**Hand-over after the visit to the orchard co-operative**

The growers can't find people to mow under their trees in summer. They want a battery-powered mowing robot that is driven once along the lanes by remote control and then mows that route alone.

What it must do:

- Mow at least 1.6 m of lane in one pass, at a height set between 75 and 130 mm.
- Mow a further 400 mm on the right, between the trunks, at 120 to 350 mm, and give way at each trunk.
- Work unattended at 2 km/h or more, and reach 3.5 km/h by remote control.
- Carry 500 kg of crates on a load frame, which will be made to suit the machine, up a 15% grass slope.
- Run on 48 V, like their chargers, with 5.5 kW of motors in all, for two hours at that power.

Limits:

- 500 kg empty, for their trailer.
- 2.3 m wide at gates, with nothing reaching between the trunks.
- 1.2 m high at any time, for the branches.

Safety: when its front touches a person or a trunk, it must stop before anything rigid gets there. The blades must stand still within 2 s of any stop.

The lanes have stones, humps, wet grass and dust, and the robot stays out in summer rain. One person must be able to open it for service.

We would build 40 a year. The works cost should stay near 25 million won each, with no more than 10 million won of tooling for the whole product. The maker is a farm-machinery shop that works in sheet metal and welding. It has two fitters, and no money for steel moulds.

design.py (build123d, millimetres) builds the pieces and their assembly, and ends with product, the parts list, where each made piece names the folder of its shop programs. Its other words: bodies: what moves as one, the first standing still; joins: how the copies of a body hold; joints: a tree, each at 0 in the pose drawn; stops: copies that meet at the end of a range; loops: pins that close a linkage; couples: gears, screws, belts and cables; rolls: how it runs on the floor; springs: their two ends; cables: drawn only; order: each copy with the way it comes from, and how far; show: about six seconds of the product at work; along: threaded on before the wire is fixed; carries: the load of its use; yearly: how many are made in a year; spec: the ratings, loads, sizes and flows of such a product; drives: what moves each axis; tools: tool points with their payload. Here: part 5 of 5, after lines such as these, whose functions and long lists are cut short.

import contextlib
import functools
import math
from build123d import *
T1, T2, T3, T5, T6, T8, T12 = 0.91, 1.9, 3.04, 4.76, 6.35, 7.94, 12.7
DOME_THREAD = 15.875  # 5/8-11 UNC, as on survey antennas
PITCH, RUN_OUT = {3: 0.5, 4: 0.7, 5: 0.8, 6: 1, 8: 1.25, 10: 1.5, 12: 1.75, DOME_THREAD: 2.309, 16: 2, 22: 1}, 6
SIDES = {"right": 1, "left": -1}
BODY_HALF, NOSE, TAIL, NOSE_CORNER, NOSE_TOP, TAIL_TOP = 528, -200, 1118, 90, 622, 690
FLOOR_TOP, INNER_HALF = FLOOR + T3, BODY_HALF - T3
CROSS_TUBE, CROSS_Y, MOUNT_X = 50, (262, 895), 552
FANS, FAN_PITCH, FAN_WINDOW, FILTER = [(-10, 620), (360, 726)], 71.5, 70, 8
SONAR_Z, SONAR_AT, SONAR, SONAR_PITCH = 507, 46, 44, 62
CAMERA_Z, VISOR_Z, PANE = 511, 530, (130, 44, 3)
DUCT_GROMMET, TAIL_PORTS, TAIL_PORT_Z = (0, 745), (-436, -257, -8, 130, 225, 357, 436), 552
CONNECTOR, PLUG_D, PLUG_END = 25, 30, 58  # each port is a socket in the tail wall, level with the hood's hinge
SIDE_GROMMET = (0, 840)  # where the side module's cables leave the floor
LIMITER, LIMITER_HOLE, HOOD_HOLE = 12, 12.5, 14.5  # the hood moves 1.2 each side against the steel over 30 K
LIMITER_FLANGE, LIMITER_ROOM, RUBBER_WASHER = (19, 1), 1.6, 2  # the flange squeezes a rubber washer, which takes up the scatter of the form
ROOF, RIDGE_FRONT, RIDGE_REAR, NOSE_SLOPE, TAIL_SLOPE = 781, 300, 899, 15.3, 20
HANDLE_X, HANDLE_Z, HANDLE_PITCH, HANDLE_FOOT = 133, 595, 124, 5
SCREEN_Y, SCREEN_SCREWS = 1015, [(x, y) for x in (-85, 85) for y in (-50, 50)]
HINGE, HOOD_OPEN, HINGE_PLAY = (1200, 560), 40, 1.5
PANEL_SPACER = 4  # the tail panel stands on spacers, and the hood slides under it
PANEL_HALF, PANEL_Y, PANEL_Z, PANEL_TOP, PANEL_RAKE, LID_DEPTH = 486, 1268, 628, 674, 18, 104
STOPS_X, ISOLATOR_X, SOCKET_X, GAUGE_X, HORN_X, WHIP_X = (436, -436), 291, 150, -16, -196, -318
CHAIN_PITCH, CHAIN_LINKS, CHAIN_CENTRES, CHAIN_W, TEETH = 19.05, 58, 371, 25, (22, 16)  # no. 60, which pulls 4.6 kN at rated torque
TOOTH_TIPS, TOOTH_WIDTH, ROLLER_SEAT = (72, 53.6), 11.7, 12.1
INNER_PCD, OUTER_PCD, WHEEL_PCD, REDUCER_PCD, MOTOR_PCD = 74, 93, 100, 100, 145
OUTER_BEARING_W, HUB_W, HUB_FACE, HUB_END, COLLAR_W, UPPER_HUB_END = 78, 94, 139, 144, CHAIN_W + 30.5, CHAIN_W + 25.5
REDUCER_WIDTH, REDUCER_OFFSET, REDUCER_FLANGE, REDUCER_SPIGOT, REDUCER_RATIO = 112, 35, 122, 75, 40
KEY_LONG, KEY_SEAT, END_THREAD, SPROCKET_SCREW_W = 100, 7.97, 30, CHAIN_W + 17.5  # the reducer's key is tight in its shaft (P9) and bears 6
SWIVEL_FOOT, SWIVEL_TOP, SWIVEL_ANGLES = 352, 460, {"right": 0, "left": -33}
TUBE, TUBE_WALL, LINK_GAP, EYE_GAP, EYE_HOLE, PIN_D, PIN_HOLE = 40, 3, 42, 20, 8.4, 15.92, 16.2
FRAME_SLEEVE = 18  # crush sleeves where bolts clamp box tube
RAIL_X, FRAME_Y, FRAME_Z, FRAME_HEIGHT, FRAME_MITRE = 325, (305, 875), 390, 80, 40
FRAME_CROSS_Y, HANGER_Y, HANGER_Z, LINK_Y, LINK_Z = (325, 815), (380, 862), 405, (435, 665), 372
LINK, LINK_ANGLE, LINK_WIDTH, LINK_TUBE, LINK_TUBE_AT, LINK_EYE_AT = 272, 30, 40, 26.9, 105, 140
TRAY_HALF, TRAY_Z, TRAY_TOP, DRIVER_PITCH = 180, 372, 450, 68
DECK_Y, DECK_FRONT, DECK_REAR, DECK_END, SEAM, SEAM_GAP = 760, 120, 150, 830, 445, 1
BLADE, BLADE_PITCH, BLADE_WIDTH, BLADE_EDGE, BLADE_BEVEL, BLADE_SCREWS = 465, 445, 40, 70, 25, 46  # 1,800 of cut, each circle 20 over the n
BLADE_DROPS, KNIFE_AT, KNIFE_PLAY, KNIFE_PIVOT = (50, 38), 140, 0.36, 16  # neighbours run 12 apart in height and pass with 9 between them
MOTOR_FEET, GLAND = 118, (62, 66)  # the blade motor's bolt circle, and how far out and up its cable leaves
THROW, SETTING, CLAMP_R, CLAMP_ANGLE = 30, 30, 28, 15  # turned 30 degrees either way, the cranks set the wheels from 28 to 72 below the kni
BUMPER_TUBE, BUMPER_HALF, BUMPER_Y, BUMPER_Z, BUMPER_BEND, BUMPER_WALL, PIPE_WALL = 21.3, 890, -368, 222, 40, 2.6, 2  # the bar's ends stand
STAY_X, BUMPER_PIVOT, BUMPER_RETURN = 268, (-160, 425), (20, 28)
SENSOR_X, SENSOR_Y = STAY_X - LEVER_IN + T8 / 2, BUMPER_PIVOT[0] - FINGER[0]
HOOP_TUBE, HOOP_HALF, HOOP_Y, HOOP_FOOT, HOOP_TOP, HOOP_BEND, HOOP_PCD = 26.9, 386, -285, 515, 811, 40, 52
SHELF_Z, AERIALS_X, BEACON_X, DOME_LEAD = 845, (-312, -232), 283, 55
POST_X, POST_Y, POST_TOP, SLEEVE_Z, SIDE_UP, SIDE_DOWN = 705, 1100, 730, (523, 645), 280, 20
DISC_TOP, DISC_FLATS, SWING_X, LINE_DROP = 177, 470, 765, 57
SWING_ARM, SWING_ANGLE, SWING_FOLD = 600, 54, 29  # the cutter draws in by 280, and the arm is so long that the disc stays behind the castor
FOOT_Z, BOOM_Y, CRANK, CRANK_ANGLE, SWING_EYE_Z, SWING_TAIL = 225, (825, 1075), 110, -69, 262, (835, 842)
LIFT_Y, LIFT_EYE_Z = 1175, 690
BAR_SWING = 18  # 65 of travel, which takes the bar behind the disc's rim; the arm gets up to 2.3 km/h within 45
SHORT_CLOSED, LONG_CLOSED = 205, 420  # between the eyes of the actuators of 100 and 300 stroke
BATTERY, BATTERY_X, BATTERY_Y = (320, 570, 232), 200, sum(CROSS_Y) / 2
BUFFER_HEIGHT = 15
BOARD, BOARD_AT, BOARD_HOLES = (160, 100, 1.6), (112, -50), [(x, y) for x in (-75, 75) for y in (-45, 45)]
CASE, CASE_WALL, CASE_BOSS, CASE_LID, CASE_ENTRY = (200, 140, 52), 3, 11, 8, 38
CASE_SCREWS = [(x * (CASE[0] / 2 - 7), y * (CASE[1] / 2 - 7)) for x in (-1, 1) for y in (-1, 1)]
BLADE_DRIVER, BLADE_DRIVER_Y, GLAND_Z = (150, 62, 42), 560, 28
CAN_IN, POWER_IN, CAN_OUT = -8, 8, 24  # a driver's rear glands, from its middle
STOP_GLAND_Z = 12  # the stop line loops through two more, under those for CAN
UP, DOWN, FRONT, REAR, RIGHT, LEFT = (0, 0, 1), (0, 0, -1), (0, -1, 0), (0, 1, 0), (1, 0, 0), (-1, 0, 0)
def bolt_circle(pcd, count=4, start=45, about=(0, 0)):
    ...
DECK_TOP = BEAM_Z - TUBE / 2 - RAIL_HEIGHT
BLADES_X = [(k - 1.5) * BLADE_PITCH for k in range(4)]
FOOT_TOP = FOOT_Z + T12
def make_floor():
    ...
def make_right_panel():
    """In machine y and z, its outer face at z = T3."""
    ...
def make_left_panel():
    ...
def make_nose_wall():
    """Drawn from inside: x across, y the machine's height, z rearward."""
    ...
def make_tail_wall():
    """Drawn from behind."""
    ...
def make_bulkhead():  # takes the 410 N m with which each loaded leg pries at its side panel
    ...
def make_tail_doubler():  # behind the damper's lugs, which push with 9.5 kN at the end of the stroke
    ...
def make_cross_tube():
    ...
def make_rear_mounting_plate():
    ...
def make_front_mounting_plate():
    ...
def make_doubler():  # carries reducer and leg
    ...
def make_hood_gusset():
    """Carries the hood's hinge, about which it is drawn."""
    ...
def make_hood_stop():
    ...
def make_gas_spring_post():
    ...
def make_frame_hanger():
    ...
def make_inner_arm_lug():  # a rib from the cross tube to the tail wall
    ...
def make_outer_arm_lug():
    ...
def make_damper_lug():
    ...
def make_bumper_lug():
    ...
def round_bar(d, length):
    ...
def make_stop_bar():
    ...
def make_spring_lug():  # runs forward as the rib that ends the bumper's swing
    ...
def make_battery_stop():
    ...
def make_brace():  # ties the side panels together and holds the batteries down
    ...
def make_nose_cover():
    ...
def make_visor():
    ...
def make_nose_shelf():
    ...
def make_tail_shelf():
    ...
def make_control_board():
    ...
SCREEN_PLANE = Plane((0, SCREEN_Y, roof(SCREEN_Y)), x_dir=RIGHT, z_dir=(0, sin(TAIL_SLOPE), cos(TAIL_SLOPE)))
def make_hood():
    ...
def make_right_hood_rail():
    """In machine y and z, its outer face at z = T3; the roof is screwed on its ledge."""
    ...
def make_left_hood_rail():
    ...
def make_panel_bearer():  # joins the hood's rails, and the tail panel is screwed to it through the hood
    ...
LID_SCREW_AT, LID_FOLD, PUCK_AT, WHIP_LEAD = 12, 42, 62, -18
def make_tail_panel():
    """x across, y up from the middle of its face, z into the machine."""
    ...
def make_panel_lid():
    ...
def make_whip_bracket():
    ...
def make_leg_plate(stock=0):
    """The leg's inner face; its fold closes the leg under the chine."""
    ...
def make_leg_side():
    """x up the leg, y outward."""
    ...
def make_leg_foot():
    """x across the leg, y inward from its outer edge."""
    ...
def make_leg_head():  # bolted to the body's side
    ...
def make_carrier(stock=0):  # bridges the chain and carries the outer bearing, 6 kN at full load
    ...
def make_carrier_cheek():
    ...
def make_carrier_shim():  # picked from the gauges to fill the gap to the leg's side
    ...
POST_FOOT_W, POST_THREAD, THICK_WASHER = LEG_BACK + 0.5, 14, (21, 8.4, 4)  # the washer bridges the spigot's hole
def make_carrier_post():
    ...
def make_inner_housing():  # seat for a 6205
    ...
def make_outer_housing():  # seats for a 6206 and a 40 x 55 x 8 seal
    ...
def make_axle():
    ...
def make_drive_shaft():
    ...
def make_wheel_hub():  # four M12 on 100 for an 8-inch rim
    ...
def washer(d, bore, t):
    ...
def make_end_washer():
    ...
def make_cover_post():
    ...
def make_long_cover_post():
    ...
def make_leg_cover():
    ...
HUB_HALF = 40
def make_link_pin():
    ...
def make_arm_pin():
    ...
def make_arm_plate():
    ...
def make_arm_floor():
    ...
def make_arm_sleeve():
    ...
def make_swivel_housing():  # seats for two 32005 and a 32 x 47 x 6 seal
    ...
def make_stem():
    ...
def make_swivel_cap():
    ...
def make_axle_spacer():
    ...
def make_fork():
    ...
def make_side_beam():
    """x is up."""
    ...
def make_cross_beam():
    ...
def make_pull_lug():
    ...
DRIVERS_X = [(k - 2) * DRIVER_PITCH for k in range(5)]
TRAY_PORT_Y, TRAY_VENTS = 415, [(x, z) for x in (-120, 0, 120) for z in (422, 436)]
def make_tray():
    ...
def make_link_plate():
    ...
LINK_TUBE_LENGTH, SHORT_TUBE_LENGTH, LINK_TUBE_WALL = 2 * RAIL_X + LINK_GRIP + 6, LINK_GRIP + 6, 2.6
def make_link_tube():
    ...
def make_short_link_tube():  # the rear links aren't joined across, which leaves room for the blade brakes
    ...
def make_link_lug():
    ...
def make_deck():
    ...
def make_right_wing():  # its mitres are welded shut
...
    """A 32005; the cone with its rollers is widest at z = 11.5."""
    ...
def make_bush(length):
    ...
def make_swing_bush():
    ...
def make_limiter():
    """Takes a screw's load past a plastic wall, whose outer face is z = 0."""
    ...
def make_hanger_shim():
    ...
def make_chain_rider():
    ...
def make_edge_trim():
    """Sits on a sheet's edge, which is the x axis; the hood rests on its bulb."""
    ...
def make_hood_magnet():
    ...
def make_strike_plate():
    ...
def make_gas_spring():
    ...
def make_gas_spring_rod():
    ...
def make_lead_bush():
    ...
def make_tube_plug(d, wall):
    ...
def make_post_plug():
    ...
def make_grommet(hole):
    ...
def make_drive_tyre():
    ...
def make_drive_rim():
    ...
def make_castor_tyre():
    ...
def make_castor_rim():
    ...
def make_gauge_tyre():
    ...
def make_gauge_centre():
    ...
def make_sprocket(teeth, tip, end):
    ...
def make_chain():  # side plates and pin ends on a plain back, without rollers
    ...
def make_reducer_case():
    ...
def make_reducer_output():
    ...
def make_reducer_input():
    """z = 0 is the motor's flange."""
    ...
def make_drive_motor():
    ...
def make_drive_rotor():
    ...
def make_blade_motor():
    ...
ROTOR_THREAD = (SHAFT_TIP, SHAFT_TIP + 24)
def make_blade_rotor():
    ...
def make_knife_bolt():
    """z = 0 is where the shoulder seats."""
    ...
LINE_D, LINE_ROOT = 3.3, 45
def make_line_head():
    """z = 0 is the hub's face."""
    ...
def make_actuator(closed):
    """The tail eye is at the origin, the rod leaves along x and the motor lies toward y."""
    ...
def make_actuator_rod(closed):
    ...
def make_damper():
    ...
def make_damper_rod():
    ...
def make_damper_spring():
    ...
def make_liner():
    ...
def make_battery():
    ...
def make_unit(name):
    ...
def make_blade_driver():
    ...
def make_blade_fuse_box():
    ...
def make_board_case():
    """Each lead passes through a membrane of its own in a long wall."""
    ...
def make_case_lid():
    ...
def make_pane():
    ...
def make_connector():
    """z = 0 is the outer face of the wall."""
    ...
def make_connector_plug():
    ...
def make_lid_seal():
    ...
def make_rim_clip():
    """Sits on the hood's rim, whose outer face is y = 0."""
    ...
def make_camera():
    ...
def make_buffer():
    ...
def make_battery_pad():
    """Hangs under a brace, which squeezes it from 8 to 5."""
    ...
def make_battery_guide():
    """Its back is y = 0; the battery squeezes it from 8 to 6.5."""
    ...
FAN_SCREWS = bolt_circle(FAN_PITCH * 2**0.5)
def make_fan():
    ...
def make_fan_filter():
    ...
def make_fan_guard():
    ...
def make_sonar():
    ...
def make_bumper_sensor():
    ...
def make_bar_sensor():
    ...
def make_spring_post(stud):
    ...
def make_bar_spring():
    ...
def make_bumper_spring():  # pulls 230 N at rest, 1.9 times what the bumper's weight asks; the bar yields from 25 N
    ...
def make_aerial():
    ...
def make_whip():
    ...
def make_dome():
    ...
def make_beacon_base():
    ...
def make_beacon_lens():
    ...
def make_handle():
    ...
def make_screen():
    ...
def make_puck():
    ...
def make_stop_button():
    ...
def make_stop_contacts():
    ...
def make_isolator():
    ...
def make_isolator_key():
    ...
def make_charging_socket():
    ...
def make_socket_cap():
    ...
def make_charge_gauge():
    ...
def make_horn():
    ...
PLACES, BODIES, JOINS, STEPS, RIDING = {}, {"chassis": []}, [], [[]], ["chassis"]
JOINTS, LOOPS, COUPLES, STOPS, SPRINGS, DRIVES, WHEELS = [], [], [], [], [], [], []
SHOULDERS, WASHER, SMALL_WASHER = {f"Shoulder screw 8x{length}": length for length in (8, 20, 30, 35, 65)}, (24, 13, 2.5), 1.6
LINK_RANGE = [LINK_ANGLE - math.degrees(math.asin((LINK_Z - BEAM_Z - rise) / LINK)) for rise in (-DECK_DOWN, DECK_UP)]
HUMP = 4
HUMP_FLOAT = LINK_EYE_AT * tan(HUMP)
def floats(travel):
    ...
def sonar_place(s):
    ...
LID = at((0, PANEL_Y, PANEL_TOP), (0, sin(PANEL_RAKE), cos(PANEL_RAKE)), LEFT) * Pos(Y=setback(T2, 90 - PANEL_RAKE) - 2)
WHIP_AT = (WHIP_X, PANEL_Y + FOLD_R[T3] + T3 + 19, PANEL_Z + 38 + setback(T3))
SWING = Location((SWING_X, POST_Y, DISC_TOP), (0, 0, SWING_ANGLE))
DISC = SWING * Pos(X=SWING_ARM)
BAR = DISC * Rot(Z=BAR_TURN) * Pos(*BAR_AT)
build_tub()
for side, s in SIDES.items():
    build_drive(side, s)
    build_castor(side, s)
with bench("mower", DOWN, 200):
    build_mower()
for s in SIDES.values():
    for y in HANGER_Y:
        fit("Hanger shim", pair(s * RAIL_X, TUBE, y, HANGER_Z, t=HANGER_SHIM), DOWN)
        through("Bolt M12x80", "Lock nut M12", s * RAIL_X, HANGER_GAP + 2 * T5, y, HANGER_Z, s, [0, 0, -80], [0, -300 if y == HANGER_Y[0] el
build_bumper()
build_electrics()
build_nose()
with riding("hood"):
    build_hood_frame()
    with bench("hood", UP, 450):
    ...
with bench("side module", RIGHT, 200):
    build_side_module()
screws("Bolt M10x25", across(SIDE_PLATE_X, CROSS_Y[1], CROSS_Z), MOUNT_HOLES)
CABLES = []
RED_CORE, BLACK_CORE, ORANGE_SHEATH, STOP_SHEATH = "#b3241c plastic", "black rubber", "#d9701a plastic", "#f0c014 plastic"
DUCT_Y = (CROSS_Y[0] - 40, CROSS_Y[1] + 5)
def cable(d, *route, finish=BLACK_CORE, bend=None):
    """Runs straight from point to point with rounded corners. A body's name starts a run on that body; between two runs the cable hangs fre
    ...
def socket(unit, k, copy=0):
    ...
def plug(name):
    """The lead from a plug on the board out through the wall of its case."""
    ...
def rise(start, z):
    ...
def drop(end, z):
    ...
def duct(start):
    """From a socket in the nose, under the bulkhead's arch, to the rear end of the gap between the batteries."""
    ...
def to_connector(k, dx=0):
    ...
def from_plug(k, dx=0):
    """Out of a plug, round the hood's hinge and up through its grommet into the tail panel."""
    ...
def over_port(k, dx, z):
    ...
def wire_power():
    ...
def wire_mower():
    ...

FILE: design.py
def wire_side_module(from_driver):
    (x, y), arm = SIDE_GROMMET, lambda r, across, up: (SWING * Pos(r, across, up)).position
    deck, level = FOOT_TOP + TUBE + 22, 441
    boom = lambda dx: [(SWING_X + dx, BOOM_Y[0] + 10, deck), (SWING_X + dx, BOOM_Y[1] - 30, deck)]
    gear = lambda unit, face: (PLACES[unit][0] * Pos(38, 40, face)).position

    def bow(dy):
        """Out ahead of the mounting plate, near the middle of the lift's travel, and in a free bow to the boom's front end."""
        return (RAIL_X + 140, FRAME_CROSS_Y[1] + dy, level), (BODY_HALF + 10, FRAME_CROSS_Y[1] - 40 + dy, level), "side post"

    def out(start, dy):
        """Down through the floor and over the lift frame."""
        route = duct(start)[:-1]
        return *route, (x, y + dy, route[-1][2]), (x, y + dy, level), (RAIL_X - 80, FRAME_CROSS_Y[1] + dy, level), *bow(dy)

    cable(8, *from_driver[:2], (from_driver[1][0], TRAY_PORT_Y, 335), (RAIL_X + 50, TRAY_PORT_Y, 335), (RAIL_X + 50, TRAY_PORT_Y + 30, 425), (RAIL_X + 50, FRAME_CROSS_Y[1] - 17, level),
          *bow(-17), *boom(0), "side arm", arm(130, 0, 90), arm(260, 0, GLAND[1]), arm(SWING_ARM - GLAND[0], 0, GLAND[1]))
    end = gear("Long actuator", 20)
    cable(6, *out(socket("Actuator driver", 2), 8.5), *boom(-9), (POST_X + 24, LIFT_Y, deck + 10), (POST_X + 24, LIFT_Y, end.Z - 130), end + Vector(45, 0, 0), end)
    end = gear("Swing actuator", -20)
    cable(6, *out(socket("Actuator driver", 3), -8.5), (SWING_X + 20, BOOM_Y[0] - 10, deck + 10), (SWING_X + 20, BOOM_Y[0] + 10, deck + 10), "swing actuator case", end + Vector(-25, 0, 25), end + Vector(0, 0, 25), end)
    for k, name in enumerate(("inner bar sensor", "outer bar sensor")):
        top = (BAR * Pos(*BAR_SENSORS[k], 16)).position
        cable(4, *out(plug(name), 2.5 - 5 * k), *boom(8 + 5 * k), "side arm", arm(130, -9 - 5 * k, 85), arm(260, -9 - 5 * k, 60), arm(SWING_ARM - 220, -9 - 5 * k, 60), top + Vector(0, 0, 30), top)


def wire_tail():
    def through_port(d, start, k, dx, *end):
        route = duct(start)
        cable(d, *route, (TAIL_PORTS[k] + dx, TAIL - 120, route[-1][2]), *to_connector(k, dx))
        cable(d, *from_plug(k, dx), over_port(k, dx, PANEL_Z - 20), *end)

    for k, side in zip((6, 0), SIDES):
        through_port(5, plug(f"{side} stop"), k, 0)
    through_port(4, plug("horn"), 1, 4, (HORN_X - 22, PANEL_Y - 22, PANEL_Z))
    through_port(4, socket("Radio receiver", 0), 1, -4, (WHIP_X, PANEL_Y - 40, PANEL_Z + WHIP_LEAD), (*WHIP_AT[:2], PANEL_Z + WHIP_LEAD), (*WHIP_AT[:2], WHIP_AT[2] - 8))
    through_port(4, socket("Computer", 8), 2, -4, (GAUGE_X, PANEL_Y - 25, PANEL_Z))
    through_port(3, socket("Computer", 9), 2, 4, (LID * Pos(0, PUCK_AT, -20)).position, (LID * Pos(0, PUCK_AT, T2)).position)
    cable(6, *duct(socket("Computer", 10)), (-260, TAIL - 110, 660), (-260, TAIL - 28, 660), (-200, TAIL - 28, 660), "hood", *[SCREEN_PLANE.from_local_coords(spot) for spot in ((-50, 0, -80), (0, 0, -80), (0, 0, 9))])
    contactors = [(socket("Safety relay", 3 + k), socket("Contactor", 2, k)) for k in range(2)]
    for start, end in (*contactors, (socket("Computer", 5), socket("Traction driver", 4, 0)), (socket("Computer", 6), socket("Traction driver", 4, 1))):
        route = duct(start)
        cable(4, *route, *drop(end, route[-1][2]))


def wire_nose():
    for x, start, shift, end in ((AERIALS_X[0], SHELF_Z - 9, 3, socket("Computer", 0)), (AERIALS_X[1], SHELF_Z - 9, -3, socket("Computer", 1)),
                                 (DOME_LEAD, SHELF_Z + 18, 3, socket("Computer", 2)), (BEACON_X, SHELF_Z, -3, plug("beacon"))):
        leg, height = math.copysign(HOOP_HALF, x) + shift, 572 + shift
        cable(4, (x, HOOP_Y, start), (x, HOOP_Y, HOOP_TOP - 5), (leg, HOOP_Y + shift, HOOP_TOP - 5), (leg, HOOP_Y + shift, HOOP_FOOT), (leg, NOSE + 45, HOOP_FOOT),
              (leg, NOSE + 70, height), *drop(end, height), bend={2: HOOP_BEND, 3: HOOP_BEND})
    cable(4, (20, -168, CAMERA_Z + 6), (20, -130, CAMERA_Z + 6), (20, -130, 570), *drop(socket("Computer", 4), 570))
    for start, end, height in ((socket("Computer", 13), plug("computer"), 568), (socket("Computer", 11), socket("Actuator driver", 4), 570), (socket("Radio receiver", 1), plug("radio"), 578),
                               (socket("Radio receiver", 2), plug("radio stop"), 573)):
        cable(4, *rise(start, height), *drop(end, height))
    for side, s in SIDES.items():
        cable(4, *rise((s * SENSOR_X, SENSOR_Y, FLOOR_TOP + 26), 560), *drop(plug(f"{side} bumper"), 560))
        back = [(sonar_place(s) * Pos(Z=z)).position for z in (-28, -60)]
        cable(4, *back, (s * (STAY_X + 60), back[1].Y, 566), *drop(plug(f"{side} sonar"), 566))
        (y, z), (rear_y, rear_z), hub, lane = *FANS, s * (INNER_HALF - 25), s * (BATTERY_X + BATTERY[0] / 2 + 20)
        cable(3, (hub, y, z), (lane, y, z), *drop(plug(f"{side} front fan"), z - 10))
        cable(3, (hub, rear_y, rear_z), (lane, rear_y, rear_z), (lane, CROSS_Y[0] + 20, rear_z), (lane, CROSS_Y[0] - 70, z), *drop(plug(f"{side} rear fan"), z))


def wire_stop():
    """The safety relay's inputs and supply, and its stop lines to the traction, actuator and blade drivers."""
    for k, which in enumerate(("first", "second")):
        cable(4, *rise(plug(f"{which} contactor"), 592), *drop(socket("Safety relay", k), 592))
    cable(6, *rise(socket("Converter", 4), 576), *drop(socket("Safety relay", 2), 576))
    for k in (1, 0):
        route = duct(socket("Safety relay", 5 + k))
        cable(4, *route, *drop(socket("Traction driver", 5, k), route[-1][2]), finish=STOP_SHEATH)
    cable(4, *rise(socket("Safety relay", 7), 564), *drop(socket("Actuator driver", 7), 564), finish=STOP_SHEATH)
    level, back = TRAY_Z + T3 + STOP_GLAND_Z, BLADE_DRIVER_Y + BLADE_DRIVER[0] / 2 + 10
    lane, high, low, x, y = 20, 570, 442, DRIVERS_X[-1] + CAN_OUT, DUCT_GROMMET[1] - 8
    cable(4, *rise(socket("Safety relay", 8), high), (lane, DUCT_Y[0], high), (lane, y, high), (lane, y, low), (x, back + 50, low), (x, back + 50, level), (x, back, level), finish=STOP_SHEATH)
    for a, b in zip(DRIVERS_X, DRIVERS_X[1:]):
        cable(4, (b + CAN_IN, back, level), (b + CAN_IN, back + 16, level), (a + CAN_OUT, back + 16, level), (a + CAN_OUT, back, level), finish=STOP_SHEATH)


wire_power()
wire_side_module(wire_mower())
wire_tail()
wire_nose()
wire_stop()


# ---------------------------------------------------------------- parts list

S235, S355, C45, ALLOY = "mild steel S235", "structural steel S355", "steel C45", "alloy steel 42CrMo4"
WHITE, BLACK, GREY, ZINC, BLUE = "#f2f3f4 paint", "#1d1e20 paint", "#787d85 paint", "zinc steel", "#1592e6 plastic"
OLIVE, DARK, ALLOY_CASE, RUBBER = "#4d4632 paint", "#17181a plastic", "aluminium", "black rubber"


def made(material, finish, *names):
    return {name: {"folder": name.lower().replace(" ", "_"), "material": material, "finish": finish} for name in names}


def bought(what, *parts):
    """The parts (name, finish, grams, threads ...) of one unit."""
    return {name: {"bought": what, "finish": finish, "grams": grams, **({"threads": sum(threads, [])} if threads else {})} for name, finish, grams, *threads in parts}


def soft(what, name, material, grams, finish=RUBBER):
    return {name: {"bought": what, "material": material, "finish": finish, "grams": grams}}


def thread(d, spots, z0, z1, male=False, pitch=None):
    return [{"male": male, "d": d, "pitch": pitch or PITCH[d], "from": [x, y, z0], "to": [x, y, z1]} for x, y in spots]


def stud(d, z0, z1, pitch=None):
    return thread(d, [(0, 0)], z0, z1, True, pitch)


def blades(angle):
    return {drive["joint"]: -angle for drive in DRIVES if "blade" in drive["joint"]}


def placed(name, piece):
    return [place * piece for place in PLACES[name]]


STANDARDS = {"Bolt": "ISO4017", "Cap screw": "ISO4762", "Button screw": "ISO7380", "Lock nut": "ISO10511", "Set screw": "ISO4026", "Thin nut": "ISO4035",
             "Washer": "ISO7089", "Clinch nut": "CLINCH"}
MOTOR_THREADS = [{"male": False, "d": 8, "pitch": PITCH[8], "from": [REDUCER_FLANGE, y, z], "to": [REDUCER_FLANGE - 12, y, z]} for y, z in bolt_circle(MOTOR_PCD, about=(REDUCER_OFFSET, 0))]
SPROCKET_THREAD = [{"male": False, "d": 6, "pitch": PITCH[6], "from": [0, 27, SPROCKET_SCREW_W], "to": [0, 15, SPROCKET_SCREW_W]}]
PIECES = {
    **made(S235, WHITE, "Floor", "Right panel", "Left panel", "Nose wall", "Tail wall", "Cross tube", "Front mounting plate", "Rear mounting plate", "Hood gusset", "Bulkhead",
           "Gas spring post", "Hood stop", "Right hood rail", "Left hood rail", "Panel bearer",
           "Frame hanger", "Inner arm lug", "Outer arm lug", "Bumper lug", "Stop bar", "Spring lug", "Battery stop", "Brace", "Nose cover", "Visor", "Tail panel",
           "Panel lid", "Whip bracket", "Cover post", "Long cover post", "Hoop", "Hoop flange", "Aerial shelf", "Dome shelf", "Beacon shelf", "Dome stud"),
    **made(S355, WHITE, "Leg plate", "Leg head", "Leg side", "Leg foot", "Doubler", "Tail doubler", "Damper lug"),
    **made("ASA", BLUE, "Hood", "Leg cover"),
    **made("aluminium 5052-H32", "aluminium", "Nose shelf", "Tail shelf"),
    **made("aluminium 6061-T6", "aluminium", "Contact bar"),
    **made("FR4", "green plastic", "Control board"),
    **made("rubber CR", RUBBER, "Flap"),
    **made(ALLOY, "blackened steel", "Axle", "Drive shaft"),
    **made(C45, ZINC, "Wheel hub", "Blade hub", "Short blade hub", "Link pin", "Arm pin"),
    **made(S355, ZINC, "Carrier", "Carrier cheek", "Carrier post", "Inner housing", "Outer housing", "Arm plate", "Arm floor", "Arm sleeve", "Swivel housing", "Stem", "Fork"),
    **made(S235, ZINC, "End washer", "Carrier shim", "Swivel cap", "Axle spacer", "Deck strap", "Setting crank", "Nut plate"),
    **made(S355, "#d3dbe2 paint", "Bumper bar", "Bumper stub", "Bumper stay", "Bumper sleeve", "Bumper lever"),
    **made(S235, BLACK, "Side beam", "Cross beam", "Pull lug", "Tray", "Side plate", "Side strut", "Inner elbow",
           "Middle elbow", "Outer elbow", "Post sleeve", "Lift stay", "Post", "Boom", "Tail lug", "Clevis base", "Clevis lug"),
    **made(S355, BLACK, "Blade carrier", "Post foot", "Swing pin"),
    **made(S355, OLIVE, "Link plate", "Gauge arm", "Drag link"),
    **made(S235, OLIVE, "Link tube", "Short link tube", "Link lug", "Tie rod"),
    **made(S355, GREY, "Swing stop"),
    "Rail boss": {"folder": "bumper_sleeve", "material": S355, "finish": GREY},
    **made(S235, GREY, "Deck", "Right wing", "Left wing", "Splice bar", "Motor pad", "Rail", "Deck beam", "Crank pad", "Disc", "Swing arm", "Swing hub", "Crank", "Crank post"),
    **made("wear steel 450 HB", "steel", "Blade"),
    **{name: {"bought": f"{STANDARDS[kind]} {size}"} for name in PLACES for kind, _, size in [name.rpartition(" ")] if kind in STANDARDS},
    **{f"{size} {ring}": {"bought": f"BEARING {size}"} for size in ("6204", "6205") for ring in ("inner", "outer")},  # both are the sealed 2RS kind
    **{name: bought(f"shoulder screw ISO 7379 8 x {length}", (name, "blackened steel", round(7 + 0.4 * length), stud(6, 0, -11)))[name] for name, length in SHOULDERS.items()},
    "Wave washer": {"bought": "DIN137 M8"},
    "Gland": {"bought": "GLAND M12"},
    "Weld nut M10": {"bought": "hexagon weld nut DIN 929 M10", "material": S235, "finish": WHITE, "grams": 10, "threads": thread(10, [(0, 0)], 0, 8)},
    **bought("thick washer DIN 7349 8.4 x 21 x 4", ("Thick washer", ZINC, 9)),
    **bought("shim ring DIN 988 13 x 19 x 1", ("Swivel shim", "steel", 1.2)),
    **bought("shim ring DIN 988 8 x 14 x 1", ("Bar shim", "stainless steel", 0.8)),
    **bought("slotted shim 50 x 50 x 3, slot 13", ("Hanger shim", "stainless steel", 50)),
    **bought("steel spacer sleeve 18 x 13.2 x 42", ("Arm spacer", ZINC, 39)),
    **bought("steel spacer sleeve 18 x 13.2 x 40", ("Frame sleeve", ZINC, 37)),
    **bought("chain rider 50 of UHMW polyethylene on a steel sleeve, for no. 60 chain", ("Chain rider", DARK, 170)),
    **bought("ferrite pot magnet 20 x 6, 30 N, M4 stud", ("Hood magnet", ZINC, 11, stud(4, 0, -10))),
    **bought("self-adhesive steel strike plate 50 x 20 x 2", ("Strike plate", ZINC, 16)),
    **bought("gas spring 18/8 with eyes, stroke 200, 120 N, with a friction brake that holds it anywhere", ("Gas spring", BLACK, 190), ("Gas spring rod", "chrome", 110)),
    **bought("steel spacer ring 12 x 6.4 x 4", ("Panel spacer", ZINC, 2)),
    **soft("clip-on edge trim with bulb, for 3 sheet", "Edge trim", "rubber EPDM", 22),
    **soft("self-adhesive felt ring 44 x 64 x 3", "Felt ring", "felt", 1.5, "dark grey felt"),
    "Nylon washer": {"bought": "NYLON M8"},
    "Sensor nut": {"bought": "ISO4035 M12x1"},
    **bought("ball bearing 6206-2RS, 30 x 62 x 16", ("6206 inner", "steel", 70), ("6206 outer", "steel", 130)),
    **bought("taper roller bearing 32005, 25 x 47 x 15", ("32005 inner", "steel", 60), ("32005 outer", "steel", 55)),
    **soft("shaft seal 40 x 55 x 8, double lip", "Hub seal", "rubber NBR", 18),
    **soft("shaft seal 32 x 47 x 6, double lip", "Swivel seal", "rubber NBR", 12),
    **soft("membrane grommet for a 32 hole", "Grommet", "rubber EPDM", 4),  # drawn without the membrane that closes round the cables
    **soft("membrane grommet for a 60 hole", "Floor grommet", "rubber EPDM", 8),
    **soft("cable bush for an 8 hole", "Lead bush", "rubber EPDM", 0.4),
    **bought("flanged compression limiter for M6", ("Limiter", "stainless steel", 2)),
    **soft("rubber washer 12 x 19 x 2", "Rubber washer", "rubber EPDM", 0.4),
    **bought("ribbed plug for 40 x 3 box tube", ("Post plug", DARK, 10)),
    **bought("ribbed plug for 26.9 x 2.6 tube", ("Link plug", DARK, 4)),
    **bought("ribbed plug for 21.3 x 2.6 tube", ("Bumper plug", "#d3dbe2 plastic", 3)),
    **soft("self-adhesive foam strip 36 x 8", "Battery pad", "foam", 25),
    **soft("self-adhesive wedge strip 24 x 8", "Battery guide", "rubber EPDM", 15),
    **bought("bronze bush 16 x 20 x 40", ("Bush", "bronze", 38)),
    **bought("bronze bush 16 x 20 x 20", ("Short bush", "bronze", 19)),
    **bought("flanged bronze bush 25 x 32 x 50", ("Swing bush", "bronze", 145)),
    **bought("polymer telescope liner, 40 in 50 x 3 box tube", ("Liner", DARK, 14)),
    **bought("parallel key DIN 6885 A 8 x 7 x 100", ("Long key", "steel", 43)),
    **bought("sprocket no. 60, 16 teeth, hexagon bore 1 1/8 inch, hardened teeth", ("Drive sprocket", "blackened steel", 830, SPROCKET_THREAD)),
    **bought("sprocket no. 60, 22 teeth, hexagon bore 1 1/8 inch, hardened teeth", ("Wheel sprocket", "blackened steel", 1530, SPROCKET_THREAD)),
    **bought("self-lubricating roller chain no. 60, 58 links with joining link", ("Chain", "blackened steel", 1690)),
    **bought("hypoid helical-bevel reducer 40:1, 350 N m and twice that at peak, hollow shaft 28",
             ("Reducer case", ALLOY_CASE, 7000, *[thread(8, bolt_circle(REDUCER_PCD), s * REDUCER_WIDTH / 2, s * (REDUCER_WIDTH / 2 - 16)) for s in (-1, 1)], MOTOR_THREADS),
             ("Reducer output", "steel", 1900), ("Reducer input", "steel", 400)),
    **bought("brushless motor 48 V 2 kW 3000 rpm with encoder and spring brake", ("Drive motor", BLACK, 9150), ("Drive rotor", "steel", 850)),
    **bought("brushless motor 48 V 300 W 3600 rpm with spring brake of 4 N m, sealed", ("Blade motor", ALLOY_CASE, 3000), ("Blade rotor", "steel", 230, thread(10, [(0, 0)], *ROTOR_THREAD))),
    **bought("mower knife bolt M10, hardened, shoulder 16", ("Knife bolt", "blackened steel", 30, stud(10, 0, -18))),
    **bought("trimmer head 124, bore 20, with two drive holes and two clamped nylon lines 3.3", ("Line head", "#7a1a16 plastic", 260), ("Cutting line", "#f07820 plastic", 2)),
    **bought("lugged wheel 16 x 6.50-8, four holes on 100", ("Drive rim", "#c9ccd0 paint", 2800)),
    **soft("lugged wheel 16 x 6.50-8, four holes on 100", "Drive tyre", "rubber", 4600),
    **bought("pneumatic wheel 4.10/3.50-6 for two 6204", ("Castor rim", "#c9ccd0 paint", 1300), ("Castor distance tube", "steel", 100)),
    **soft("pneumatic wheel 4.10/3.50-6 for two 6204", "Castor tyre", "rubber", 1500),
    **bought("gauge wheel 140 x 34 with axle sleeve", ("Gauge centre", "#34373b plastic", 140), ("Gauge sleeve", "steel", 45)),
    **soft("gauge wheel 140 x 34 with axle sleeve", "Gauge tyre", "rubber", 240),
    **bought("coil-over damper, 150 between eyes, 500 N/mm, preloaded to 2.7 kN, with bump stop", ("Damper", BLACK, 300), ("Damper rod", "chrome", 180), ("Damper spring", "#20584a paint", 580)),
    **bought("linear actuator with self-locking worm drive, 24 V 4 A, 2000 N, stroke 100, with limit switches and feedback", ("Actuator", ALLOY_CASE, 950), ("Actuator rod", "stainless steel", 200)),
    **bought("linear actuator with ball screw, back-drivable, 24 V 8 A, 400 N, 150 mm/s, stroke 100, with limit switches and feedback", ("Swing actuator", ALLOY_CASE, 850), ("Swing actuator rod", "stainless steel", 200)),
    **bought("linear actuator with self-locking worm drive, 24 V 3 A, 1000 N, stroke 300, with limit switches and feedback", ("Long actuator", ALLOY_CASE, 1250), ("Long actuator rod", "stainless steel", 400)),
    **bought("lithium-ion battery 50.8 V 150 Ah with fuse, protection board and thermistor", ("Battery", "#2b2d31 paint", 50000)),
    **bought("navigation computer 24 V 40 W with RTK receiver and CAN", ("Computer", "black anodised aluminium", 1400)),
    **bought("DC converter 48 V to 24 V 10 A, fused", ("Converter", ALLOY_CASE, 750)),
    **bought("actuator driver, 48 V in, four 24 V bridges of 10 A, two-channel enable input, CAN", ("Actuator driver", ALLOY_CASE, 260)),
    **bought("radio control receiver 24 V with two stop contacts", ("Radio receiver", DARK, 90)),
    **bought("safety relay 24 V 4 W, two channels, two instant and two off-delay contacts of 6 A, set to 2.5 s, sealed", ("Safety relay", "#f0c014 plastic", 350)),
    **bought("brushless motor driver 48 V 100 A with brake output, two-channel safe torque off and brake control (STO, SBC), CAN", ("Traction driver", ALLOY_CASE, 1700)),
    **bought("brushless motor driver 48 V 20 A with regenerative and dynamic brake, output for a spring brake that any stop or low voltage cuts, two-channel safe stop input (SS1), sealed, CAN", ("Blade driver", "#8c2420 paint", 480)),
    **bought("contactor 48 V 250 A with precharge and mirror contact, coil 24 V with suppressor", ("Contactor", DARK, 430)),
    **bought("fuse holder with a 200 A fuse", ("Fuse holder", DARK, 140)),
    **bought("fuse holder with a 10 A fuse", ("Control fuse", DARK, 30)),
    **bought("fuse holder with two 40 A fuses", ("Charge fuse", DARK, 60)),
    **bought("fuse block 58 V 250 A with fuses of 80, 80, 100 and 15 A", ("Fuse block", DARK, 260)),
    **bought("sealed fuse box 58 V 100 A with return bar and five fuses of 20 A", ("Blade fuse box", DARK, 240)),
    **bought("keyed circular socket M25, IP67, touch-proof, with a 200 A, 4 x 40 A or signal insert", ("Connector", DARK, 45, stud(CONNECTOR, 0, -16, 1.5), stud(22, 3, 16))),
    **bought("circular plug with coupling ring, IP67, touch-proof, with a 200 A, 4 x 40 A or signal insert", ("Connector plug", DARK, 55, thread(22, [(0, 0)], 3, 16))),
    **bought("lock nut M25 x 1.5", ("Connector nut", "nickel", 9, thread(CONNECTOR, [(0, 0)], 0, 4, pitch=1.5))),
    **bought("polycarbonate case 200 x 140 x 60, IP66, with gasket and twenty membrane entries",
             ("Board case", "#c9ccd0 plastic", 260, thread(3, BOARD_HOLES, CASE_BOSS, CASE_BOSS - 7), thread(4, CASE_SCREWS, CASE[2], CASE[2] - 12)), ("Case lid", "#c9ccd0 plastic", 140)),
    "Pane": {"bought": "toughened glass 130 x 44 x 3", "material": "glass", "finish": "clear", "grams": 43},
    **soft("sealing strip 30 x 3", "Lid seal", "rubber EPDM", 100),
    **bought("spring steel edge clip 90, for a 3.5 wall", ("Rim clip", "stainless steel", 10)),
    **bought("covered bus bar 250 A", ("Bus bar", DARK, 180)),
    **bought("stereo depth camera, USB", ("Camera", DARK, 220)),
    **bought("ultrasonic sensor 24 V", ("Sonar", DARK, 80, thread(4, [(0, k * SONAR_PITCH / 2) for k in (-1, 1)], -T3, -T3 - 8))),
    **bought("inductive sensor M12, 24 V, range 2, PNP 200 mA, on while it sees metal", ("Bumper sensor", "nickel", 30, stud(12, 0, -21, 1))),
    **bought("inductive displacement sensor 24 V, 0 to 10 on any metal", ("Bar sensor", "#c9ccd0 plastic", 25)),
    **bought("fan 80 x 25, 24 V 3 W, IP55", ("Fan", DARK, 85, thread(4, FAN_SCREWS, 0, 25))),
    **bought("fan filter 80, a washable water-repellent mat in a frame", ("Fan filter", DARK, 18)),
    **bought("wire fan guard 80", ("Fan guard", "chrome", 16)),
    **bought("rubber buffer 20 x 15, M6", ("Buffer", RUBBER, 14, stud(6, 0, -8), thread(6, [(0, 0)], BUFFER_HEIGHT, BUFFER_HEIGHT - 6))),
    **bought("rod aerial, M8 foot", ("Aerial", DARK, 55, stud(8, 0, -9))),
    **bought("whip aerial, M6 foot", ("Whip", DARK, 30, stud(6, 0, -8))),
    **bought("GNSS antenna, 5/8-11", ("Dome", "white plastic", 400, thread(DOME_THREAD, [(0, 0)], 0, 20))),
    **bought("self-adhesive modem antenna", ("Puck", DARK, 90)),
    **bought("LED beacon 24 V 8 W", ("Beacon base", DARK, 240, thread(5, BEACON_SCREWS, 0, 9)), ("Beacon lens", "#f06a0a plastic", 160)),
    **bought("chromed strap handle 124", ("Handle", "chrome", 75, thread(5, [(k * HANDLE_PITCH / 2, 0) for k in (-1, 1)], 0, HANDLE_FOOT))),
    **bought("sealed touch screen 8 inch with gasket, 24 V", ("Screen", DARK, 600, thread(5, SCREEN_SCREWS, 0, 8), thread(12, [(0, 0)], 0, 9, pitch=1.5))),
    **bought("emergency stop switch 22 mm, two normally closed contacts", ("Stop button", "#d0201a plastic", 35, stud(22, 0, -24)), ("Stop contacts", DARK, 40, thread(22, [(0, 0)], -T2, -26))),
    **bought("yellow collar for a 22 mm stop button", ("Stop collar", "#f0c014 plastic", 6)),
    **bought("battery isolator switch 48 V 250 A", ("Isolator", DARK, 220), ("Isolator key", "#d0201a plastic", 15)),
    **bought("charging socket 60 V 32 A with cap", ("Charging socket", "#aeb4bb plastic", 170), ("Socket cap", "#2a63b8 plastic", 15)),
    **bought("battery charge gauge 48 V", ("Charge gauge", DARK, 35)),
    **bought("horn 24 V 3 W", ("Horn", "#3a3c40 plastic", 110)),
    **bought("spring anchor post M5 x 20", ("Spring post", "stainless steel", 8, stud(5, 0, -4.5))),
    **bought("spring anchor post M5 x 20 with long thread", ("Long spring post", "stainless steel", 9, stud(5, 0, -10))),
    **bought("tension spring 18 x 2.8, free length 110, 6 N/mm", ("Bumper spring", ZINC, 72)),
    **bought("tension spring 10 x 1.2, free length 65", ("Bar spring", "stainless steel", 10)),
}


if __name__ == "__main__":
    assembly = Compound(children=[
        *placed("Floor", make_floor()),  # Floor
        *placed("Clinch nut M6", make_clinch_nut(6, 11, 4)),  # Clinch nut M6
        *placed("Cross tube", make_cross_tube()),  # Cross tube
        *placed("Tail wall", make_tail_wall()),  # Tail wall
        *placed("Nose wall", make_nose_wall()),  # Nose wall
        *placed("Bulkhead", make_bulkhead()),  # Bulkhead
        *placed("Right panel", make_right_panel()),  # Right panel
        *placed("Doubler", make_doubler()),  # Doubler
        *placed("Tail doubler", make_tail_doubler()),  # Tail doubler
        *placed("Front mounting plate", make_front_mounting_plate()),  # Front mounting plate
        *placed("Rear mounting plate", make_rear_mounting_plate()),  # Rear mounting plate
        *placed("Weld nut M10", make_nut(10, 17, 8)),  # Weld nut M10
        *placed("Hood gusset", make_hood_gusset()),  # Hood gusset
        *placed("Outer arm lug", make_outer_arm_lug()),  # Outer arm lug
        *placed("Inner arm lug", make_inner_arm_lug()),  # Inner arm lug
        *placed("Damper lug", make_damper_lug()),  # Damper lug
        *placed("Frame hanger", make_frame_hanger()),  # Frame hanger
        *placed("Spring lug", make_spring_lug()),  # Spring lug
        *placed("Bumper lug", make_bumper_lug()),  # Bumper lug
        *placed("Stop bar", make_stop_bar()),  # Stop bar
        *placed("Battery stop", make_battery_stop()),  # Battery stop
        *placed("Left panel", make_left_panel()),  # Left panel
        *placed("Connector", make_connector()),  # Connector
        *placed("Connector nut", make_nut(CONNECTOR, 30, 4)),  # Connector nut
        *placed("Pane", make_pane()),  # Pane
        *placed("Grommet", make_grommet(32)),  # Grommet
        *placed("Floor grommet", make_grommet(60)),  # Floor grommet
        *placed("Fan filter", make_fan_filter()),  # Fan filter
        *placed("Fan", make_fan()),  # Fan
        *placed("Fan guard", make_fan_guard()),  # Fan guard
        *placed("Button screw M4x25", make_button_screw(4, 25)),  # Button screw M4x25
        *placed("Button screw M4x16", make_button_screw(4, 16)),  # Button screw M4x16
        *placed("Edge trim", make_edge_trim()),  # Edge trim
        *placed("Hood magnet", make_hood_magnet()),  # Hood magnet
        *placed("Gas spring post", make_gas_spring_post()),  # Gas spring post
        *placed("Reducer case", make_reducer_case()),  # Reducer case
        *placed("Reducer output", make_reducer_output()),  # Reducer output
        *placed("Reducer input", make_reducer_input()),  # Reducer input
        *placed("Drive motor", make_drive_motor()),  # Drive motor
        *placed("Drive rotor", make_drive_rotor()),  # Drive rotor
        *placed("Cap screw M8x25", make_cap_screw(8, 25)),  # Cap screw M8x25
        *placed("Leg plate", make_leg_plate()),  # Leg plate
        *placed("Leg head", make_leg_head()),  # Leg head
        *placed("Leg side", make_leg_side()),  # Leg side
        *placed("Leg foot", make_leg_foot()),  # Leg foot
        *placed("Long cover post", make_long_cover_post()),  # Long cover post
        *placed("Cover post", make_cover_post()),  # Cover post
        *placed("Inner housing", make_inner_housing()),  # Inner housing
        *placed("Button screw M6x16", make_button_screw(6, 16)),  # Button screw M6x16
        *placed("Chain rider", make_chain_rider()),  # Chain rider
        *placed("Button screw M10x80", make_button_screw(10, 80)),  # Button screw M10x80
        *placed("Lock nut M10", make_lock_nut(10)),  # Lock nut M10
        *placed("Cap screw M12x25", make_cap_screw(12, 25)),  # Cap screw M12x25
        *placed("Button screw M8x35", make_button_screw(8, 35)),  # Button screw M8x35
        *placed("Drive shaft", make_drive_shaft()),  # Drive shaft
        *placed("Long key", make_key(KEY_LONG)),  # Long key
        *placed("End washer", make_end_washer()),  # End washer
        *placed("Bolt M12x30", make_bolt(12, 30)),  # Bolt M12x30

        *placed("Drive sprocket", make_sprocket(TEETH[1], TOOTH_TIPS[1], UPPER_HUB_END)),  # Drive sprocket
        *placed("Set screw M6x8", make_set_screw()),  # Set screw M6x8
        *placed("Axle", make_axle()),  # Axle
        *placed("Wheel sprocket", make_sprocket(TEETH[0], TOOTH_TIPS[0], COLLAR_W)),  # Wheel sprocket
        *placed("6205 inner", make_ring(25, 52, 15, False)),  # 6205 inner
        *placed("6205 outer", make_ring(25, 52, 15, True)),  # 6205 outer
        *placed("6206 inner", make_ring(30, 62, 16, False)),  # 6206 inner
        *placed("6206 outer", make_ring(30, 62, 16, True)),  # 6206 outer
        *placed("Chain", make_chain()),  # Chain
        *placed("Carrier", make_carrier()),  # Carrier
        *placed("Carrier cheek", make_carrier_cheek()),  # Carrier cheek
        *placed("Carrier post", make_carrier_post()),  # Carrier post
        *placed("Carrier shim", make_carrier_shim()),  # Carrier shim
        *placed("Thick washer", washer(*THICK_WASHER)),  # Thick washer
        *placed("Outer housing", make_outer_housing()),  # Outer housing
        *placed("Button screw M8x16", make_button_screw(8, 16)),  # Button screw M8x16
        *placed("Hub seal", washer(55, 40, 8)),  # Hub seal
        *placed("Button screw M10x16", make_button_screw(10, 16)),  # Button screw M10x16
        *placed("Leg cover", make_leg_cover()),  # Leg cover
        *placed("Limiter", make_limiter()),  # Limiter
        *placed("Rubber washer", washer(LIMITER_FLANGE[0], LIMITER, RUBBER_WASHER)),  # Rubber washer
        *placed("Wheel hub", make_wheel_hub()),  # Wheel hub
        *placed("Drive rim", make_drive_rim()),  # Drive rim
        *placed("Drive tyre", make_drive_tyre()),  # Drive tyre
        *placed("Bolt M12x20", make_bolt(12, 20)),  # Bolt M12x20
        *placed("Arm sleeve", make_arm_sleeve()),  # Arm sleeve
        *placed("Arm plate", make_arm_plate()),  # Arm plate
        *placed("Swivel housing", make_swivel_housing()),  # Swivel housing
        *placed("Arm floor", make_arm_floor()),  # Arm floor
        *placed("Short bush", make_bush(20)),  # Short bush
        *placed("32005 inner", make_taper_ring(False)),  # 32005 inner
        *placed("32005 outer", make_taper_ring(True)),  # 32005 outer
        *placed("Swivel seal", washer(47, 32, 6)),  # Swivel seal
        *placed("Fork", make_fork()),  # Fork
        *placed("Stem", make_stem()),  # Stem
        *placed("Swivel shim", washer(19, 13, 1)),  # Swivel shim
        *placed("Swivel cap", make_swivel_cap()),  # Swivel cap
        *placed("Felt ring", washer(64, 44, 3)),  # Felt ring
        *placed("Castor rim", make_castor_rim()),  # Castor rim
        *placed("Castor tyre", make_castor_tyre()),  # Castor tyre
        *placed("Castor distance tube", washer(27, 20.5, 2 * (HUB_HALF - 14))),  # Castor distance tube
        *placed("6204 inner", make_ring(20, 47, 14, False)),  # 6204 inner
        *placed("6204 outer", make_ring(20, 47, 14, True)),  # 6204 outer
        *placed("Axle spacer", make_axle_spacer()),  # Axle spacer
        *placed("Bolt M20x200", make_bolt(20, 200)),  # Bolt M20x200
        *placed("Lock nut M20", make_lock_nut(20)),  # Lock nut M20
        *placed("Arm pin", make_arm_pin()),  # Arm pin
        *placed("Washer M12", washer(*WASHER)),  # Washer M12
        *placed("Lock nut M12", make_lock_nut(12)),  # Lock nut M12
        *placed("Damper", make_damper()),  # Damper
        *placed("Damper rod", make_damper_rod()),  # Damper rod
        *placed("Damper spring", make_damper_spring()),  # Damper spring
        *placed("Shoulder screw 8x30", make_shoulder_screw(30)),  # Shoulder screw 8x30
        *placed("Lock nut M6", make_lock_nut(6)),  # Lock nut M6
        *placed("Shoulder screw 8x65", make_shoulder_screw(65)),  # Shoulder screw 8x65
        *placed("Side beam", make_side_beam()),  # Side beam
        *placed("Cross beam", make_cross_beam()),  # Cross beam
        *placed("Tray", make_tray()),  # Tray
        *placed("Clinch nut M5", make_clinch_nut(5, 8.7, 2)),  # Clinch nut M5
        *placed("Pull lug", make_pull_lug()),  # Pull lug
        *placed("Bush", make_bush(TUBE)),  # Bush
        *placed("Frame sleeve", washer(FRAME_SLEEVE, 13.2, TUBE)),  # Frame sleeve
        *placed("Blade driver", make_blade_driver()),  # Blade driver
        *placed("Blade fuse box", make_blade_fuse_box()),  # Blade fuse box
        *placed("Cap screw M5x10", make_cap_screw(5, 10)),  # Cap screw M5x10
        *placed("Link tube", make_link_tube()),  # Link tube
        *placed("Short link tube", make_short_link_tube()),  # Short link tube
        *placed("Link lug", make_link_lug()),  # Link lug
        *placed("Link plate", make_link_plate()),  # Link plate
        *placed("Link plug", make_tube_plug(LINK_TUBE, LINK_TUBE_WALL)),  # Link plug
        *placed("Link pin", make_link_pin()),  # Link pin
        *placed("Actuator", make_actuator(SHORT_CLOSED)),  # Actuator
        *placed("Actuator rod", make_actuator_rod(SHORT_CLOSED)),  # Actuator rod
        *placed("Shoulder screw 8x35", make_shoulder_screw(35)),  # Shoulder screw 8x35
        *placed("Washer M6", washer(12, 6.4, SMALL_WASHER)),  # Washer M6
        *placed("Deck", make_deck()),  # Deck
        *placed("Motor pad", make_motor_pad()),  # Motor pad
        *placed("Rail", make_rail()),  # Rail
        *placed("Deck beam", make_deck_beam()),  # Deck beam
        *placed("Splice bar", make_splice_bar()),  # Splice bar
        *placed("Crank pad", make_crank_pad()),  # Crank pad
        *placed("Rail boss", make_bumper_sleeve()),  # Rail boss
        *placed("Right wing", make_right_wing()),  # Right wing
        *placed("Left wing", make_left_wing()),  # Left wing
        *placed("Gauge arm", make_gauge_arm()),  # Gauge arm
        *placed("Setting crank", make_setting_crank()),  # Setting crank
        *placed("Drag link", make_drag_link()),  # Drag link
        *placed("Washer M8", washer(16, 8.4, SMALL_WASHER)),  # Washer M8
        *placed("Tie rod", make_tie_rod()),  # Tie rod
        *placed("Gauge centre", make_gauge_centre()),  # Gauge centre
        *placed("Gauge tyre", make_gauge_tyre()),  # Gauge tyre
        *placed("Gauge sleeve", washer(18, 12.2, LINK_GAP)),  # Gauge sleeve
        *placed("Bolt M12x70", make_bolt(12, 70)),  # Bolt M12x70
        *placed("Arm spacer", washer(FRAME_SLEEVE, 13.2, LINK_GAP)),  # Arm spacer
        *placed("Bolt M12x110", make_bolt(12, 110)),  # Bolt M12x110
        *placed("Deck strap", make_deck_strap()),  # Deck strap
        *placed("Flap", make_flap()),  # Flap
        *placed("Blade motor", make_blade_motor()),  # Blade motor
        *placed("Blade rotor", make_blade_rotor()),  # Blade rotor
        *placed("Cap screw M8x20", make_cap_screw(8, 20)),  # Cap screw M8x20
        *placed("Blade hub", make_blade_hub()),  # Blade hub
        *placed("Bolt M10x30", make_bolt(10, 30)),  # Bolt M10x30
        *placed("Short blade hub", make_short_blade_hub()),  # Short blade hub
        *placed("Bolt M10x40", make_bolt(10, 40)),  # Bolt M10x40
        *placed("Blade carrier", make_blade_carrier()),  # Blade carrier
        *placed("Knife bolt", make_knife_bolt()),  # Knife bolt
        *placed("Blade", make_blade()),  # Blade
        *placed("Bolt M8x16", make_bolt(8, 16)),  # Bolt M8x16
        *placed("Hanger shim", make_hanger_shim()),  # Hanger shim
        *placed("Bolt M12x80", make_bolt(12, 80)),  # Bolt M12x80
        *placed("Bumper sensor", make_bumper_sensor()),  # Bumper sensor
        *placed("Sensor nut", make_nut(12, 18, 6)),  # Sensor nut
        *placed("Bumper spring", make_bumper_spring()),  # Bumper spring
        *placed("Bumper bar", make_bumper_bar()),  # Bumper bar
        *placed("Bumper stub", make_bumper_stub()),  # Bumper stub
        *placed("Nut plate", make_nut_plate()),  # Nut plate
        *placed("Bumper plug", make_tube_plug(BUMPER_TUBE, BUMPER_WALL)),  # Bumper plug
        *placed("Bumper stay", make_bumper_stay()),  # Bumper stay
        *placed("Bumper sleeve", make_bumper_sleeve()),  # Bumper sleeve
        *placed("Bumper lever", make_bumper_lever()),  # Bumper lever
        *placed("Bolt M6x30", make_bolt(6, 30)),  # Bolt M6x30
        *placed("Sonar", make_sonar()),  # Sonar
        *placed("Button screw M4x10", make_button_screw(4, 10)),  # Button screw M4x10
        *placed("Buffer", make_buffer()),  # Buffer
        *placed("Nose shelf", make_nose_shelf()),  # Nose shelf
        *placed("Board case", make_board_case()),  # Board case
        *placed("Case lid", make_case_lid()),  # Case lid
        *placed("Control board", make_control_board()),  # Control board
        *placed("Cap screw M3x6", make_cap_screw(3, 6)),  # Cap screw M3x6
        *placed("Camera", make_camera()),  # Camera
        *placed("Computer", make_unit("Computer")),  # Computer
        *placed("Converter", make_unit("Converter")),  # Converter
        *placed("Actuator driver", make_unit("Actuator driver")),  # Actuator driver
        *placed("Radio receiver", make_unit("Radio receiver")),  # Radio receiver
        *placed("Safety relay", make_unit("Safety relay")),  # Safety relay
        *placed("Button screw M6x8", make_button_screw(6, 8)),  # Button screw M6x8
        *placed("Tail shelf", make_tail_shelf()),  # Tail shelf
        *placed("Traction driver", make_unit("Traction driver")),  # Traction driver
        *placed("Contactor", make_unit("Contactor")),  # Contactor
        *placed("Fuse holder", make_unit("Fuse holder")),  # Fuse holder
        *placed("Control fuse", make_unit("Control fuse")),  # Control fuse
        *placed("Charge fuse", make_unit("Charge fuse")),  # Charge fuse
        *placed("Fuse block", make_unit("Fuse block")),  # Fuse block
        *placed("Bus bar", make_unit("Bus bar")),  # Bus bar
        *placed("Battery guide", make_battery_guide()),  # Battery guide
        *placed("Battery", make_battery()),  # Battery
        *placed("Brace", make_brace()),  # Brace
        *placed("Battery pad", make_battery_pad()),  # Battery pad
        *placed("Bolt M6x10", make_bolt(6, 10)),  # Bolt M6x10
        *placed("Nose cover", make_nose_cover()),  # Nose cover
        *placed("Visor", make_visor()),  # Visor
        *placed("Cap screw M6x10", make_cap_screw(6, 10)),  # Cap screw M6x10
        *placed("Hoop", make_hoop()),  # Hoop
        *placed("Hoop flange", make_hoop_flange()),  # Hoop flange
        *placed("Aerial shelf", make_aerial_shelf()),  # Aerial shelf
        *placed("Beacon shelf", make_beacon_shelf()),  # Beacon shelf
        *placed("Dome shelf", make_dome_shelf()),  # Dome shelf
        *placed("Dome stud", make_dome_stud()),  # Dome stud
        *placed("Lead bush", make_lead_bush()),  # Lead bush
        *placed("Aerial", make_aerial()),  # Aerial
        *placed("Thin nut M8", make_nut(8, 13, 4)),  # Thin nut M8
        *placed("Dome", make_dome()),  # Dome
        *placed("Beacon base", make_beacon_base()),  # Beacon base
        *placed("Beacon lens", make_beacon_lens()),  # Beacon lens
        *placed("Button screw M5x10", make_button_screw(5, 10)),  # Button screw M5x10
        *placed("Cap screw M6x12", make_cap_screw(6, 12)),  # Cap screw M6x12
        *placed("Panel bearer", make_panel_bearer()),  # Panel bearer
        *placed("Right hood rail", make_right_hood_rail()),  # Right hood rail
        *placed("Hood stop", make_hood_stop()),  # Hood stop
        *placed("Left hood rail", make_left_hood_rail()),  # Left hood rail
        *placed("Gas spring", make_gas_spring()),  # Gas spring
        *placed("Gas spring rod", make_gas_spring_rod()),  # Gas spring rod
        *placed("Hood", make_hood()),  # Hood
        *placed("Strike plate", make_strike_plate()),  # Strike plate
        *placed("Panel spacer", washer(LIMITER, 6.4, PANEL_SPACER)),  # Panel spacer
        *placed("Rim clip", make_rim_clip()),  # Rim clip
        *placed("Handle", make_handle()),  # Handle
        *placed("Button screw M5x8", make_button_screw(5, 8)),  # Button screw M5x8
        *placed("Screen", make_screen()),  # Screen
        *placed("Gland", make_gland()),  # Gland
        *placed("Tail panel", make_tail_panel()),  # Tail panel
        *placed("Clinch nut M4", make_clinch_nut(4, 7.9, 2)),  # Clinch nut M4
        *placed("Stop collar", washer(76, 22.5, 1)),  # Stop collar
        *placed("Stop button", make_stop_button()),  # Stop button
        *placed("Stop contacts", make_stop_contacts()),  # Stop contacts
        *placed("Isolator", make_isolator()),  # Isolator
        *placed("Isolator key", make_isolator_key()),  # Isolator key
        *placed("Charging socket", make_charging_socket()),  # Charging socket
        *placed("Socket cap", make_socket_cap()),  # Socket cap
        *placed("Charge gauge", make_charge_gauge()),  # Charge gauge
        *placed("Horn", make_horn()),  # Horn
        *placed("Whip bracket", make_whip_bracket()),  # Whip bracket
        *placed("Whip", make_whip()),  # Whip
        *placed("Thin nut M6", make_nut(6, 10, 3)),  # Thin nut M6
        *placed("Panel lid", make_panel_lid()),  # Panel lid
        *placed("Connector plug", make_connector_plug()),  # Connector plug
        *placed("Lid seal", make_lid_seal()),  # Lid seal
        *placed("Cap screw M4x12", make_cap_screw(4, 12)),  # Cap screw M4x12
        *placed("Cap screw M4x8", make_cap_screw(4, 8)),  # Cap screw M4x8
        *placed("Puck", make_puck()),  # Puck
        *placed("Side plate", make_side_plate()),  # Side plate
        *placed("Side strut", make_side_strut()),  # Side strut
        *placed("Inner elbow", make_inner_elbow()),  # Inner elbow
        *placed("Middle elbow", make_middle_elbow()),  # Middle elbow
        *placed("Outer elbow", make_outer_elbow()),  # Outer elbow
        *placed("Post sleeve", make_post_sleeve()),  # Post sleeve
        *placed("Lift stay", make_lift_stay()),  # Lift stay
        *placed("Liner", make_liner()),  # Liner
        *placed("Post foot", make_post_foot()),  # Post foot
        *placed("Post", make_post()),  # Post
        *placed("Boom", make_boom()),  # Boom
        *placed("Swing pin", make_swing_pin()),  # Swing pin
        *placed("Tail lug", make_tail_lug()),  # Tail lug
        *placed("Clevis base", make_clevis_base()),  # Clevis base
        *placed("Clevis lug", make_clevis_lug()),  # Clevis lug
        *placed("Cap screw M6x55", make_cap_screw(6, 55)),  # Cap screw M6x55
        *placed("Post plug", make_post_plug()),  # Post plug
        *placed("Disc", make_disc()),  # Disc
        *placed("Swing arm", make_swing_arm()),  # Swing arm
        *placed("Swing hub", make_swing_hub()),  # Swing hub
        *placed("Crank", make_crank()),  # Crank
        *placed("Crank post", make_crank_post()),  # Crank post
        *placed("Swing stop", make_swing_stop()),  # Swing stop
        *placed("Swing bush", make_swing_bush()),  # Swing bush
        *placed("Line head", make_line_head()),  # Line head
        *placed("Cutting line", round_bar(LINE_D, BLADE / 2 - LINE_ROOT)),  # Cutting line
        *placed("Nylon washer", washer(16, 8.4, BAR_Z)),  # Nylon washer
        *placed("Contact bar", make_contact_bar()),  # Contact bar
        *placed("Bar shim", washer(14, 8.05, 1)),  # Bar shim
        *placed("Wave washer", washer(16, 8.4, 0.5)),  # Wave washer
        *placed("Shoulder screw 8x8", make_shoulder_screw(8)),  # Shoulder screw 8x8
        *placed("Bar sensor", make_bar_sensor()),  # Bar sensor
        *placed("Cap screw M4x25", make_cap_screw(4, 25)),  # Cap screw M4x25
        *placed("Bar spring", make_bar_spring()),  # Bar spring
        *placed("Spring post", make_spring_post(4.5)),  # Spring post
        *placed("Long spring post", make_spring_post(10)),  # Long spring post
        *placed("Lock nut M4", make_lock_nut(4)),  # Lock nut M4
        *placed("Lock nut M5", make_lock_nut(5)),  # Lock nut M5
        *placed("Long actuator", make_actuator(LONG_CLOSED)),  # Long actuator
        *placed("Long actuator rod", make_actuator_rod(LONG_CLOSED)),  # Long actuator rod
        *placed("Swing actuator", make_actuator(SHORT_CLOSED)),  # Swing actuator
        *placed("Swing actuator rod", make_actuator_rod(SHORT_CLOSED)),  # Swing actuator rod
        *placed("Shoulder screw 8x20", make_shoulder_screw(20)),  # Shoulder screw 8x20
        *placed("Bolt M10x25", make_bolt(10, 25)),  # Bolt M10x25
    ])

product = {
    "name": "Orchard mowing robot",
    "yearly": 40,
    "pieces": PIECES,
    "bodies": BODIES,
    "joins": JOINS,
    "joints": JOINTS,
    "loops": LOOPS,
    "couples": COUPLES,
    "stops": STOPS,
    "springs": SPRINGS,
    "drives": DRIVES,
    "cables": CABLES,
    "order": STEPS[0],
    "rolls": {"along": list(FRONT), "wheels": WHEELS},
    "tools": [{"on": "Cross tube-2", "at": [0, BATTERY_Y, ROOF], "payload_kg": 500},  # a load frame stands on all four mounting plates
              {"on": "Blade carrier-1", "at": [BLADES_X[1], DECK_Y, DECK_TOP - BLADE_DROPS[1]], "payload_kg": 0},
              {"on": "Line head-1", "at": [*(DISC * Pos(Z=-LINE_DROP)).position], "payload_kg": 0}],
    "carries": [{"on": ["Cross tube-1", "Cross tube-2"], "newtons": 4900}],
    "spec": {"grams": 430000, "volts": 48, "watts": 5500},
    "show": [
        {"move": {"deck lift": LINK_RANGE[1], **floats(0), "side lift": 180, "left swivel": -SWIVEL_ANGLES["left"]}, "seconds": 1},
        {"light": True, "move": {"deck lift": 0, **floats(0), "side lift": 0}, "seconds": 1},
        {"move": {"roll": 500, "deck lift": HUMP, **floats(HUMP_FLOAT), **blades(1440)}, "seconds": 1.5, "steady": True},
        {"move": {"roll": 800, "deck lift": 0, **floats(0), "contact bar": BAR_SWING, "side swing": SWING_FOLD, **blades(2520)}, "seconds": 1, "steady": True},
        {"move": {"roll": 1300, **floats(0), "contact bar": 0, "side swing": 0, **blades(3960)}, "seconds": 1.5, "steady": True},
        {"move": {**floats(0), "hood": HOOD_OPEN, "right setting crank": SETTING}, "seconds": 1},
    ],
}
